Subject: Storage insert for SK 30 tool holders

Hello,

We make workshop cabinets, drawers and trolleys. Our customers keep SK 30 tool holders in them (DIN 69871 / ISO 7388-1, pull studs to DIN 69872). We need a storage insert that holds one holder upright, cutter up, in our sheet-steel cassette. The ground taper must not get scratched or stick, and the holder should lift straight out with one hand. We expect 50,000 inserts a year.

The cassette has two flat rails, 77 ±0.3 mm apart between their facing edges and 2.1 mm thick with paint. Both edges have notches 9 mm wide and 2.5 mm deep every 25 mm, opposite each other. Inserts must move in 25 mm steps and sit 50 mm apart without rubbing. The cassette is 115 mm wide overall, with nothing above the rails and 65 mm clear below their top face. Drawers are shallow, so the holder's flange may sit at most 20 mm above the rails. A cabinet takes 80 inserts, so please keep each under 50 g.

A holder with its cutter can weigh 3 kg, with its centre of mass up to 80 mm above the flange. Some shelves tilt by 20 degrees. When a holder is pulled out crooked, the insert must stay put against 30 N upward.

Users rearrange their drawers themselves, without tools, from above and with the neighbouring places full. Fitting should take no more than 60 N by hand, and removal no more than 15 N from any finger. It should survive 100 refits.

Expect coolant, cutting oil, chips and up to 50 °C. Liquid must drain away, and people will wash the insert in mild soap.

We cut, fold, weld and paint sheet steel and have a small machine shop. Regular suppliers do plastics, rubber, springs, castings, turned parts and fasteners.

Regards,
Product management, workshop storage

## Design

## What the holder and the cassette ask for

A 3 kg holder weighs 29.4 N. On a shelf tilted 20 degrees, 10 N of that acts sideways (29.4 × sin 20°) and 27.6 N presses down. The centre of mass may be 80 mm above the flange, so tipping matters as much as weight.

From the flange's underside to the end of the pull stud is 3.2 + 47.8 + 24 = 75 mm. With 65 mm clear below the rail tops, the flange must sit at least 10 mm above them, and the brief allows 20. I choose 17 mm, which leaves height above the rails for something a finger can press. The stud then ends 58 mm below the rail tops.

## Holding a taper without gripping it

The obvious socket is a matching cone. But a 7:24 taper has a half-angle of only 8.3 degrees, a slope of 0.146. Plastic on dry steel can have friction of about 0.3, so the holder would wedge, and a closed cone would also trap coolant.

So the flange carries the weight and the taper is only guided. Five pads, 4.8 mm across on a 43 mm circle, lie under the 50 mm flange. They stand 0.6 mm above the ring land round the mouth, so liquid and air pass between them. Five pads put the tipping edge 17.4 mm from the centre (21.5 × cos 36°), or 6.6 mm when one of the flange's drive slots lies over a pad; three would put it at 10.8 mm, and a slot could leave the holder on two.

Pads alone don't hold the tallest tool: 10 N × 80 mm exceeds 27.6 N × 17.4 mm. Five ribs in the socket take the rest. Their crests follow the 7:24 cone with 0.3 mm of play on the diameter, so the flange lands first. At the bottom they leave 19.3 mm for the stud's 17 mm collar. The tube is open below.

## Spanning the rails

A solid plastic block 49 × 103 × 17 mm with a 35 mm bore would weigh about 73 g, well over the limit. I use a hollow deck instead, 1.8 mm thick, with a skirt about 2 mm thick that stands on the rails. The insert is 103 mm long, which gives 13 mm of seat at each end.

The two long skirt walls are the beams. With 29.4 N in the middle of a 77 mm span, two walls 2 mm thick and 15 mm high see 3.8 MPa (566 N·mm / 150 mm³) and sag about 0.1 mm. Short webs tie the socket tube to them.

## Finding the grid

Four legs reach 30 mm below the rail tops. Noses at their feet, 24 mm apart, enter two neighbouring notches. Above them, sloping ribs act as keys. At the rail's top face they measure 33.6 mm across, against 34 mm over the notches' outer sides, so the insert has 0.2 mm of play each way along the rails.

Two keys share the 10 N. If only the 2.1 mm of key facing the rail carries its 5 N, the 1.8 mm thick root sees about 10 MPa.

Outer beads on the legs, 76.5 mm across, centre the insert between the rail edges. On the narrowest rails 0.2 mm of play remains.

## A latch that a finger can reach

Screws need a tool. Separate spring clips would work, but they add a part and an assembly step to every insert. I mould the latch in.

An arm hanging from the deck would have its free end under the rail, out of reach. An arm 2.33 mm thick, fitted between the rail and the deck, would be only 13 mm long. Bending it 1.3 mm would strain it by 3 × 2.33 × 1.3 / (2 × 13²) = 2.7%, or 62 MPa in a plastic that is good for 45.

So each latch is rooted low in the legs and rises past the rail. Two arms, separated by a slot, join in a bridge that carries the release button above the rail. Each arm has a ledge that snaps 1.3 mm under the tooth between the two notches, led in by a 20 degree wedge. The rail edge meets the ledge's tip about 17 mm above the root, which gives 1.6% or 36 MPa with the root taken as rigid. If the insert is pushed to one side, one catch grows to 1.55 mm and the sum gives 43 MPa. In fact the legs give too, which lowers both. A 1.5 mm blend runs round the root against cracking.

The arms rest unbent, so they don't creep. The price is 0.2 mm of free lift. The ledge tops fall 5 degrees toward the tip, because the tip rises as the arm bends inward.

An upward pull acts on the ledges outside the arms and bends them further under the rail. If one end takes all 30 N, each ledge sees 15 N. At a 2.4 mm lever, with only the 4 mm of width under the tooth working, that is 24 MPa in the 1.5 mm thick ledge. The tallest tool on a tilted shelf asks less: about 300 N·mm of excess tipping moment about the skirt's edge (10 × 97 − 27.6 × 24.5), or 12 N over the four ledges.

The buttons sit at the insert's ends, where neighbours don't cover them, and the deck is notched there for finger and thumb. Long webs behind the bridge stop it after about 3 mm. Pressed downward, the button's block lands on the rail after 2 mm.

## One moulding in ABS

At 50,000 a year a mould is justified. At an estimated 35 s a shot, one cavity needs under 500 hours. I choose ABS in an oil-resistant impact grade, unfilled, since glass fibre could scratch tapers. Acetal makes good springs but shrinks about 2%, which is 1.5 mm over the 76.5 mm across the beads. ABS shrinks 0.6%, or 0.5 mm, so that fit is easier to hold.

The deck, bore and ribs draw upward; the underside and legs draw downward. The skirt and tube have 2 degrees of draft, the legs 1, and the ribs and webs 0.5. Windows, ledges, keys and buttons face outward, so one slide at each end forms them, shutting on the core at 3 degrees. Walls stay near 2 mm, and the button blocks are cored out. The edge gate goes on the skirt's rim. Neighbours can come within 0.4 mm, so a 0.5 mm stub would rub. The rim needs a recess that keeps the stub inside the skirt's outline; it isn't in the model yet.

A plastics supplier moulds the insert, and no catalogue parts go into it.

## From mould to drawer

The insert is moulded, degated and checked with a taper gauge and a sample rail. The user holds it across the cassette, lets the noses find the notches, presses until both latches click, and drops in the holder.

## Check against the brief

- **50,000 a year:** met with one cavity.
- **25 mm steps, 50 mm pitch:** met only once the gate stub is recessed; the gap is 1 mm, or 0.6 mm with all play taken up, and 0.4 mm if both mouldings are also 0.2 mm too wide. The holders' own 50 mm flanges have no gap at this pitch, so neighbouring holders can touch. The buyer must say whether they may, or whether such holders go 75 mm apart.
- **Cassette width 115 mm:** met, 103 mm.
- **Flange at most 20 mm up, 65 mm clear below:** met, 17 mm and 58 mm.
- **Under 50 g:** met, about 40 g.
- **3 kg, tilted 20 degrees:** the keys see 10 MPa, and so does one skirt wall if it carries everything (39.6 N × 77 / 4 / 75 mm³), against 45. But the tallest tool relies on the latches to hold the insert down, which stays open until their smallest catch, 0.55 mm, is shown to carry the 12 N.
- **30 N upward:** to be tested. The stress is low enough, but the catch shrinks to 0.55 mm with the widest rails, a moulding 0.2 mm small and the insert pushed aside, so that case needs a pull test.
- **Fitting within 60 N:** met by calculation. Taken as 2.33 mm thick over its full 7.2 mm width (it is thinner beside the slot), an arm needs about 13.9 N (3 × 2300 × 7.59 × 1.3 / 17³). Four of them, a 20 degree ramp and friction of 0.3 give about 41 N, or 46 N on the narrowest rails.
- **Without tools, from above, neighbours full:** access is met; the buttons are at the ends, clear of the neighbours.
- **Removal within 15 N a finger:** to be tested. With a rigid root, drawing the ledges back 1.55 mm takes about 13 N at the button's top edge; I expect nearer 5 N. The weak spot is travel: the stop allows an estimated 1.6 mm at the ledge, so an insert pushed to one side may need centring before it comes free. The long webs must be shortened before the mould is made, as far as the root's stress allows.
- **100 refits:** to be tested. A hard 60 N squeeze at the stop is estimated at 40 MPa, close to the limit. Fitting off-centre gives up to 43 MPa, and ABS is weaker at 50 °C, so the root has to be worked out for that heat too.
- **Taper neither scratched nor stuck:** it can't stick, since the pads stop the flange 1 mm before the taper would seat (0.3 × 24 / 7). Scratching isn't shown: the plastic is plain, but chips can lie on the ribs, which calls for a trial with dirty holders, and the last 4 mm of taper hang below the tube, unguarded.
- **Coolant, oil, soap, 50 °C:** it drains, and ABS lasts to about 80 °C. Resistance to the customers' fluids is to be tested; solvents must be kept away.

design.py (build123d, millimetres) builds the pieces and their assembly, and ends with product, the parts list, where each made piece names the folder of its shop programs. Its other words: order: each copy with the way it comes from, and how far; show: about six seconds of the product at work; stands: false if it is held, hung or bolted down; mounted: what a wall, door or bench holds; part_of: the larger machine; limbs: a latch, tab or flap that bends as part of its piece; carries: the load of its use; yearly: how many are made in a year; spec: the ratings, loads, sizes and flows of such a product.

FILE: design.py
"""Clip-in storage insert for one SK 30 tool holder: one ABS moulding."""
from math import radians, tan

from build123d import *


# Moulding
WALL, DECK_T, INSIDE_R = 2.2, 1.8, 0.6
DRAFT = 0.5  # ribs, webs and buttons
CORE_DRAFT = 1  # legs and the rooms under the deck
OUTER_DRAFT = 2  # skirt and socket tube
SLIDE_DRAFT = 3  # latch pockets, windows, and wherever a slide shuts on the core

# Deck
WIDTH, LENGTH, CORNER_R, EDGE_R = 49, 103, 3, 1
SEAT_Z = 30  # the skirt's underside, which stands on the cassette's rails
LAND_Z = SEAT_Z + 15
FIELD_Z, FIELD_L, FIELD_R = LAND_Z + 1, 73, 0.9
CEILING_Z = LAND_Z - DECK_T
NOTCH_W, NOTCH_DEPTH, NOTCH_ANGLE, NOTCH_R = 21.5, 3.7, 75, 2
MARK_AT, MARK_D, MARK_DEPTH = (16.3, 43.7), 12, 0.2  # the seam round the size mark's pin, as a recess
CHEEK_X, WEB_T, WEB_H, WEB_PITCH = 17.2, 1.3, 8, 7

# Socket for an SK 30 shank, DIN 69871 / ISO 7388-1
GAUGE_D, TAPER, FLANGE_GAP = 31.75, 7 / 24, 3.2
TAPER_PLAY = 0.3  # on the diameter, so that the flange seats first
MOUTH_D, MOUTH_R, TUBE_D = 34.8, 0.5, 35.6
RING_D, RING_BORE, RING_Z, RING_R = 48.6, 37.4, FIELD_Z + 0.4, 0.3
PADS, PAD_D, PAD_CIRCLE, PAD_Z = 5, 4.8, 43, SEAT_Z + 17
GAUGE_Z = PAD_Z - FLANGE_GAP
RIB_T, RIB_Z, RIB_LEAD_R, RIB_R = 2, 45.3, 1.5, 0.4  # a centring rib under each pad

# The maker's cassette: two rails 77 +-0.3 apart, of coated 2 mm sheet, their edges notched on a grid
RAIL_Y, RAIL_T = 38.5, 2.1
GRID, GRID_W, GRID_DEPTH = 25, 9, 2.5  # a notch lies half a step to each side of the insert's middle
PLAY_X, PLAY_Y, PLAY_Z = 0.2, 0.25, 0.2  # at each key, bead and ledge

# Legs, whose keys and beads fit the cassette; y counts from the middle toward either end
LEG_Y, LEG_T, LEG_R = 36, 2.6, 0.7
LEG_TOP_X, LEG_FOOT_X, FOOT_R = 24.3, 21.7, 3.5
SLOT_TOP_X, SLOT_FOOT_X, SLOT_Z, SLOT_R = 2.6, 2.9, 26, 2.3
BEAD_X, BEAD_W, BEAD_Y, BEAD_Z = 20.2, 2.1, RAIL_Y - PLAY_Y, 6  # the outer stiffeners centre the insert between the rails
BRACE_X, BRACE_W, BRACE_Y, BRACE_Z = 17.6, 2.3, 32, 1.5  # inner stiffener
KEY_X, KEY_Y = (GRID + GRID_W) / 2 - PLAY_X, RAIL_Y + GRID_DEPTH - 2 * PLAY_Y  # the sloping ribs are keys in the rails' notches
KEY_W, KEY_ANGLE = 1.8, 5.5
SILL_Z, SILL_T, HEEL_T = 7.5, 2.1, 1.2
TOE_X, TOE_T, TOE_R = 8.5, 1.1, 0.4
NOSE_X, NOSE_W, NOSE_Z = 12, 2.2, 0.5
STIFFENER_R, STIFFENER_END_R = 0.7, 1.5
WINDOW_R, POCKET_Z = 1, 43

# Latch; the far one is like the near one
ARM_X, ARM_Y = 10, 37.4
FACE_X = 5.9  # the inner edge of the arm's raised face, level with the sill
ARM_R, ROOT_R, RUN_OUT_R = 0.9, 1.5, 10
CATCH = 1.3  # how far the ledges reach under the rail's tooth
LEDGE_X, LEDGE_Y, LEDGE_Z = 9.9, RAIL_Y + CATCH, SEAT_Z - RAIL_T - PLAY_Z  # outer end, tip, and top under the rail's edge
LEDGE_T, LEDGE_R, LEDGE_SLOPE = 1.5, 0.2, 5  # the top falls toward the tip, which rises as the arm bends
WEDGE_X, WEDGE_W, WEDGE_Z, WEDGE_R = 7.1, 1.6, 16, 0.7  # its ramp runs out at the middle of the arm
BUTTON_W, BUTTON_Z, BUTTON_R = 19.2, 41, 0.6
TAB_T, FIN_Z, FIN_T = 2.2, 36.1, 1.8
BLOCK_W, BLOCK_Z = 8.8, SEAT_Z + 2  # pressed down, the block lands on the rail
ROOT_Z = SILL_Z + 1.5  # the spring arms are free above the windows' rounded ends
SWING = 5.5  # degrees from rest to the stop


def slope(angle):
    return tan(radians(angle))


def across(y):
    """The upright plane at y toward the near end; it looks outward."""
    return Plane.XZ.offset(y)


def window_x(y, z):
    """The outer wall of a window, which widens upward and toward the end."""
    return KEY_X - KEY_W + (y - KEY_Y) * slope(SLIDE_DRAFT) - (SEAT_Z - z) * slope(KEY_ANGLE)


def sill_z(y):
    """The floor of a window, which falls toward the end."""
    return SILL_Z - (y - ARM_Y) * slope(SLIDE_DRAFT)


def flank():
    """The mould's split on the near right arm, where the raised face and the ledge end; it looks toward the window."""
    return Plane((FACE_X, -ARM_Y, SILL_Z), z_dir=(1, -slope(SLIDE_DRAFT), slope(KEY_ANGLE)))


def deck():
    """The deck with its skirt, hollow underneath."""
    seat = Plane.XY.offset(SEAT_Z)
    with BuildPart() as part:
        with BuildSketch(seat) as plan:
            RectangleRounded(WIDTH, LENGTH, CORNER_R)
            with PolarLocations((LENGTH - NOTCH_DEPTH) / 2, 2, start_angle=90):
                Trapezoid(NOTCH_W, NOTCH_DEPTH, NOTCH_ANGLE, rotation=90, mode=Mode.SUBTRACT)
            fillet(plan.vertices().filter_by(lambda v: abs(v.X) < CHEEK_X), NOTCH_R)
        extrude(amount=LAND_Z - SEAT_Z, taper=OUTER_DRAFT)
        fillet(part.edges().group_by(Axis.Z)[-1], EDGE_R)
        with BuildSketch(seat):
            RectangleRounded(WIDTH, FIELD_L, CORNER_R)
        extrude(amount=FIELD_Z - SEAT_Z, taper=OUTER_DRAFT)
        fillet(part.edges().group_by(Axis.Z)[-1], FIELD_R)
        with Locations((*MARK_AT, LAND_Z)):
            Cylinder(MARK_D / 2, 2 * MARK_DEPTH, mode=Mode.SUBTRACT)

        # Ring land, flush with the skirt at the sides, and the pads that carry the tool's flange
        with BuildSketch(Plane.XY.offset(CEILING_Z)):
            Circle(RING_D / 2)
            Circle(RING_BORE / 2, mode=Mode.SUBTRACT)
        extrude(amount=RING_Z - CEILING_Z)
        fillet(part.edges().group_by(Axis.Z)[-1], RING_R)
        with BuildSketch(Plane.XY.offset(FIELD_Z)):
            with PolarLocations(PAD_CIRCLE / 2, PADS, start_angle=90):
                Circle(PAD_D / 2)
        extrude(amount=PAD_Z - FIELD_Z)
        fillet(part.edges().group_by(Axis.Z)[-1], RING_R)
        with BuildSketch(seat):
            Rectangle(WIDTH, 2 * LENGTH)
        extrude(amount=PAD_Z, taper=OUTER_DRAFT, mode=Mode.INTERSECT)

        # Cored out between the skirt, the cross walls over the legs and the pockets' cheeks
        with BuildSketch(seat) as rooms:
            Rectangle(WIDTH - 2 * WALL, LENGTH - 2 * WALL)
            with GridLocations(0, 2 * LEG_Y, 1, 2):
                Rectangle(WIDTH, LEG_T, mode=Mode.SUBTRACT)
            with GridLocations(0, LENGTH, 1, 2):
                Rectangle(2 * CHEEK_X, LENGTH - 2 * LEG_Y, mode=Mode.SUBTRACT)
            fillet(rooms.vertices(), EDGE_R)
        extrude(amount=CEILING_Z - SEAT_Z, taper=CORE_DRAFT, mode=Mode.SUBTRACT)
        fillet(part.edges(Select.LAST).group_by(Axis.Z)[-1], INSIDE_R)
        with BuildSketch(Plane.XY.offset(CEILING_Z)):
            RectangleRounded(WIDTH - 3 * WALL, FIELD_L - 2.5 * WALL, CORNER_R)
        extrude(amount=FIELD_Z - LAND_Z, taper=45, mode=Mode.SUBTRACT)
    return part.part


def centring_rib():
    """One rib along +X; its crest lies on the 7:24 cone."""
    foot, top = [((GAUGE_D + TAPER_PLAY + (z - GAUGE_Z) * TAPER) / 2, z) for z in (0, RIB_Z)]
    with BuildPart() as rib:
        with BuildSketch(Plane.XZ) as side:
            Polygon(foot, ((TUBE_D - WALL) / 2, 0), ((MOUTH_D + WALL) / 2, RIB_Z), top)
            fillet(side.vertices().sort_by_distance(top)[0], RIB_LEAD_R)
        extrude(amount=RIB_T / 2, both=True)
        draft(rib.faces().filter_by(Axis.Y), Plane.XY, DRAFT)
        crest = rib.faces().sort_by(Axis.X)[0]
        fillet(crest.edges().sort_by(SortBy.LENGTH)[-2:], RIB_R)
    return rib.part


def stiffener(x, width, y, top, bottom):
    """An upright rounded rib that stands out from the middle of the leg to y."""
    with BuildPart() as rib:
        with BuildSketch(Plane.XY.offset(top)):
            with Locations((x, -(LEG_Y + y) / 2)):
                Rectangle(width, abs(y - LEG_Y))
        extrude(amount=bottom - top)
        draft(rib.faces().sort_by(Axis.Z)[1:-1], Plane.XY.offset(top), -DRAFT)
        fillet(rib.edges().filter_by(Axis.X).sort_by_distance((x, -y, bottom))[0], STIFFENER_END_R)
        crest = rib.faces().sort_by_distance((x, -y, (top + bottom) / 2))[0]
        fillet(crest.edges().sort_by(SortBy.LENGTH)[-2:], STIFFENER_R)
    return rib.part


def opening(reach):
    """What frees the near latch, from behind the legs out to y = reach: two windows, the gap over the bridge and the pocket."""
    with BuildPart() as part:
        for y in (LEG_Y - LEG_T, reach):
            lean = (y - ARM_Y) * slope(DRAFT)
            sill, side = sill_z(y), window_x(y, SEAT_Z)
            half = [(ARM_X - lean, BUTTON_Z - lean), (ARM_X - lean, sill), (window_x(y, sill), sill), (side, SEAT_Z), (side, POCKET_Z + lean)]
            with BuildSketch(across(y)) as section:
                Polygon(*half, *[(-x, z) for x, z in half[::-1]])
                corners = section.vertices().group_by(Axis.Y)[0].sort_by(Axis.X)
                fillet([corners[0], corners[-1]], WINDOW_R)
        loft(ruled=True)
        with BuildSketch(Plane.YZ):
            Polygon((-reach, sill_z(reach)), (-ARM_Y, SILL_Z), (-ARM_Y, BUTTON_Z + 1), (-reach, BUTTON_Z + 1))
        extrude(amount=ARM_X + 1, both=True)
        fillet([part.edges().sort_by_distance((x, -ARM_Y, SEAT_Z))[0] for x in (-ARM_X, ARM_X)], ARM_R)
    return part.part


def raised_face():
    """The spring arm's outer face, which runs out into the foot below the sill."""
    with BuildPart() as part:
        with BuildSketch(Plane.YZ):
            with Locations((RUN_OUT_R - ARM_Y, SILL_Z - TOE_T / 2)):
                Circle(RUN_OUT_R)
                Rectangle(2 * RUN_OUT_R, SEAT_Z, align=(Align.CENTER, Align.MIN))
            with Locations((-LEG_Y, 0)):
                Rectangle(LEG_T, SEAT_Z, align=(Align.MAX, Align.MIN), mode=Mode.INTERSECT)
        extrude(amount=NOSE_X)
        split(bisect_by=flank())
    return part.part


def leg():
    """The near right leg with its window and spring arm."""
    with BuildPart() as part:
        with BuildSketch(across(LEG_Y)) as plate:
            Polygon((0, SLOT_Z), (SLOT_TOP_X, SLOT_Z), (SLOT_FOOT_X, 0), (LEG_FOOT_X, 0), (LEG_TOP_X, SEAT_Z), (0, SEAT_Z))
            fillet(plate.vertices().group_by(Axis.Y)[0], FOOT_R)
            fillet(plate.vertices().sort_by_distance((SLOT_TOP_X, SLOT_Z))[0], SLOT_R)
        extrude(amount=LEG_T / 2, both=True)
        draft(part.faces().filter_by(Axis.Y), Plane.XY.offset(SEAT_Z), -CORE_DRAFT)
        rims = part.faces().sort_by(SortBy.AREA)[-2:].edges()
        fillet(rims.filter_by(lambda e: e.center().Z < SLOT_Z + 1), LEG_R)
        add(stiffener(BEAD_X, BEAD_W, BEAD_Y + (CEILING_Z - SEAT_Z) * slope(DRAFT), CEILING_Z, BEAD_Z))
        add(stiffener(BRACE_X, BRACE_W, BRACE_Y, FIELD_Z - DECK_T, BRACE_Z))
        add(raised_face())

        # The key curls into the window's sill; the nose under it finds the notch in the rail
        front_y = KEY_Y - SEAT_Z * slope(DRAFT)
        with BuildSketch(across(front_y).rotated((DRAFT, 0, 0))) as key:
            low, high = SILL_Z - HEEL_T, SEAT_Z + 1
            heel, toe = (window_x(KEY_Y, low) + KEY_W, low), (TOE_X, SILL_Z - TOE_T)
            Polygon(toe, (NOSE_X, SILL_Z - SILL_T), heel, (window_x(KEY_Y, high) + KEY_W, high), (ARM_X + 1, high), (TOE_X, ROOT_Z))
            fillet(key.vertices().sort_by_distance(heel)[0], KEY_W)
            fillet(key.vertices().sort_by_distance(toe)[0], TOE_R)
        extrude(amount=LEG_Y - front_y)
        add(stiffener(NOSE_X, NOSE_W, front_y + SILL_Z * slope(DRAFT), SILL_Z, NOSE_Z))
        add(opening(LENGTH / 2), mode=Mode.SUBTRACT)

        # One blend runs round the arm's root: through the window, over the sill and round its toe
        fillet(part.edges().sort_by_distance((TOE_X, -RAIL_Y, SILL_Z))[0], TOE_R)
        fillet(part.edges().sort_by_distance((ARM_X, -LEG_Y, SILL_Z))[0], ROOT_R)
    return part.part


def button():
    """The near release button: a tab and a fin on a block."""
    with BuildPart() as part:
        with BuildSketch(across(ARM_Y - ARM_R)):
            with Locations((0, BUTTON_Z - TAB_T / 2)):
                SlotOverall(BUTTON_W, TAB_T)
            with Locations((0, FIN_Z)):
                SlotOverall(BUTTON_W, FIN_T)
            with Locations((0, BLOCK_Z)):
                RectangleRounded(BLOCK_W, BUTTON_Z - BLOCK_Z, EDGE_R, align=(Align.CENTER, Align.MIN))
        extrude(amount=LENGTH / 2 - ARM_Y + ARM_R)
        draft(part.faces() - part.faces().filter_by(Axis.Y), across(ARM_Y), DRAFT)
        fillet(part.faces().sort_by(Axis.Y)[0].edges(), BUTTON_R)
    return part.part


def ledge():
    """The catch that snaps under the rail; its inner end lies on the mould's split."""
    with BuildPart() as part:
        for y in (ARM_Y - ARM_R, LEDGE_Y):
            fall, lean = (y - RAIL_Y) * slope(LEDGE_SLOPE), (y - RAIL_Y) * slope(DRAFT)
            with BuildSketch(across(y)):
                with Locations((0, LEDGE_Z - LEDGE_T / 2)):
                    RectangleRounded(2 * (LEDGE_X - lean), LEDGE_T - 2 * fall, BUTTON_R)
        loft(ruled=True)
        fillet(part.faces().sort_by(Axis.Y)[0].edges(), LEDGE_R)
        split(bisect_by=flank())
    return part.part


def catch():
    """The ledge on its wedge, which leads the rail's edge to the ledge's tip without a step."""
    middle_z, knee = LEDGE_Z - LEDGE_T / 2, (-LEDGE_Y, LEDGE_Z - LEDGE_T)
    with BuildPart() as part:
        with BuildSketch(Plane.YZ.offset(WEDGE_X)) as side:
            Polygon((-LEDGE_Y, middle_z), knee, (-LEG_Y, WEDGE_Z), (-LEG_Y, middle_z))
            fillet(side.vertices().sort_by_distance(knee)[0], EDGE_R)
        extrude(amount=WEDGE_W / 2, both=True)
        draft(part.faces().filter_by(Axis.X), across(LEDGE_Y), DRAFT)
        fillet(part.edges().filter_by(Axis.Z, reverse=True).sort_by(SortBy.LENGTH)[-2:], WEDGE_R)
        add(ledge())
    return part.part


def make_insert():
    with BuildPart() as insert:
        add(deck())

        # Socket tube, open below for the pull stud and for coolant
        with BuildSketch(Plane.XZ):
            Polygon((0, 0), (TUBE_D / 2, 0), (TUBE_D / 2 + LAND_Z * slope(OUTER_DRAFT), LAND_Z), (0, LAND_Z))
        revolve(axis=Axis.Z)
        fillet(insert.edges(Select.LAST).filter_by(GeomType.CIRCLE).sort_by(Axis.Z)[-1], INSIDE_R)

        # Webs tie the tube to the skirt; the ends of the two long ones stop the latches
        stop_y = LEG_Y - LEG_T / 2 - (BUTTON_Z - SILL_Z) * slope(SWING)
        with BuildSketch(Plane.XY.offset(LAND_Z)):
            Rectangle(WIDTH - WALL, WEB_T)
            with GridLocations(WEB_PITCH, 0, 2, 1):
                Rectangle(WEB_T, 2 * stop_y)
        extrude(amount=-WEB_H, taper=DRAFT)

        # Bore and centring ribs
        with BuildSketch(Plane.YZ):
            Polygon((0, 0), (MOUTH_D / 2 - FIELD_Z * slope(OUTER_DRAFT), 0), (MOUTH_D / 2, FIELD_Z), (0, FIELD_Z))
        revolve(axis=Axis.Z, mode=Mode.SUBTRACT)
        fillet(insert.edges(Select.LAST).filter_by(GeomType.CIRCLE).sort_by(Axis.Z)[-1], MOUTH_R)
        with PolarLocations(0, PADS, start_angle=90):
            add(centring_rib())

        # Legs and a latch at each end
        right_leg, right_catch = leg(), catch()
        with PolarLocations(0, 2):
            add(opening(LENGTH / 2 + 1), mode=Mode.SUBTRACT)
            add([right_leg, right_leg.mirror(Plane.YZ)])
            add([button(), right_catch, right_catch.mirror(Plane.YZ)])

        # The buttons' blocks are cored out from below
        inner, outer = LEG_Y + LEG_T / 2, LENGTH / 2 - DECK_T
        with BuildSketch(Plane.XY.offset(SEAT_Z)):
            with GridLocations(0, inner + outer, 1, 2):
                Rectangle(BLOCK_W - 2 * DECK_T, outer - inner)
        extrude(amount=BUTTON_Z - TAB_T - SEAT_Z, taper=DRAFT, mode=Mode.SUBTRACT)
    return insert.part


if __name__ == "__main__":
    insert = make_insert()
    assembly = Compound(children=[
        Location() * insert,  # Insert-1
    ])

product = {
    "name": "SK 30 tool holder storage insert",
    "yearly": 50000,
    "pieces": {"Insert": {"folder": "insert", "material": "ABS", "finish": "#2b2e34 plastic"}},
    "limbs": [
        {"name": "near latch", "of": "Insert-1", "at": [0, -LEG_Y, ROOT_Z], "axis": [-1, 0, 0], "range": [0, SWING],
         "box": [[-ARM_X - 1, -LENGTH / 2, ROOT_Z], [ARM_X + 1, LEG_T - LEG_Y, BUTTON_Z + 1]]},
        {"name": "far latch", "of": "Insert-1", "at": [0, LEG_Y, ROOT_Z], "axis": [1, 0, 0], "range": [0, SWING],
         "box": [[-ARM_X - 1, LEG_Y - LEG_T, ROOT_Z], [ARM_X + 1, LENGTH / 2, BUTTON_Z + 1]]},
    ],
    "order": [{"put": ["Insert-1"]}],
    "show": [{"move": {"near latch": angle, "far latch": angle}, "seconds": 1.5} for angle in (SWING, 0, SWING, 0)],
    "part_of": "tool storage cassette",
    # In use it hangs in the cassette: the tool lies on the pads and the skirt's ends on the rails, with feet and tube in the air
    "stands": False,
    "mounted": ["Insert-1"],
    "carries": [{"on": ["Insert-1"], "newtons": 37}],
    "spec": {"size": [WIDTH, LENGTH, PAD_Z], "grams": 40,
             "mates": [["Insert-1", "SK30 spindle", [0, 0, GAUGE_Z], [0, 0, 1]]]},
}
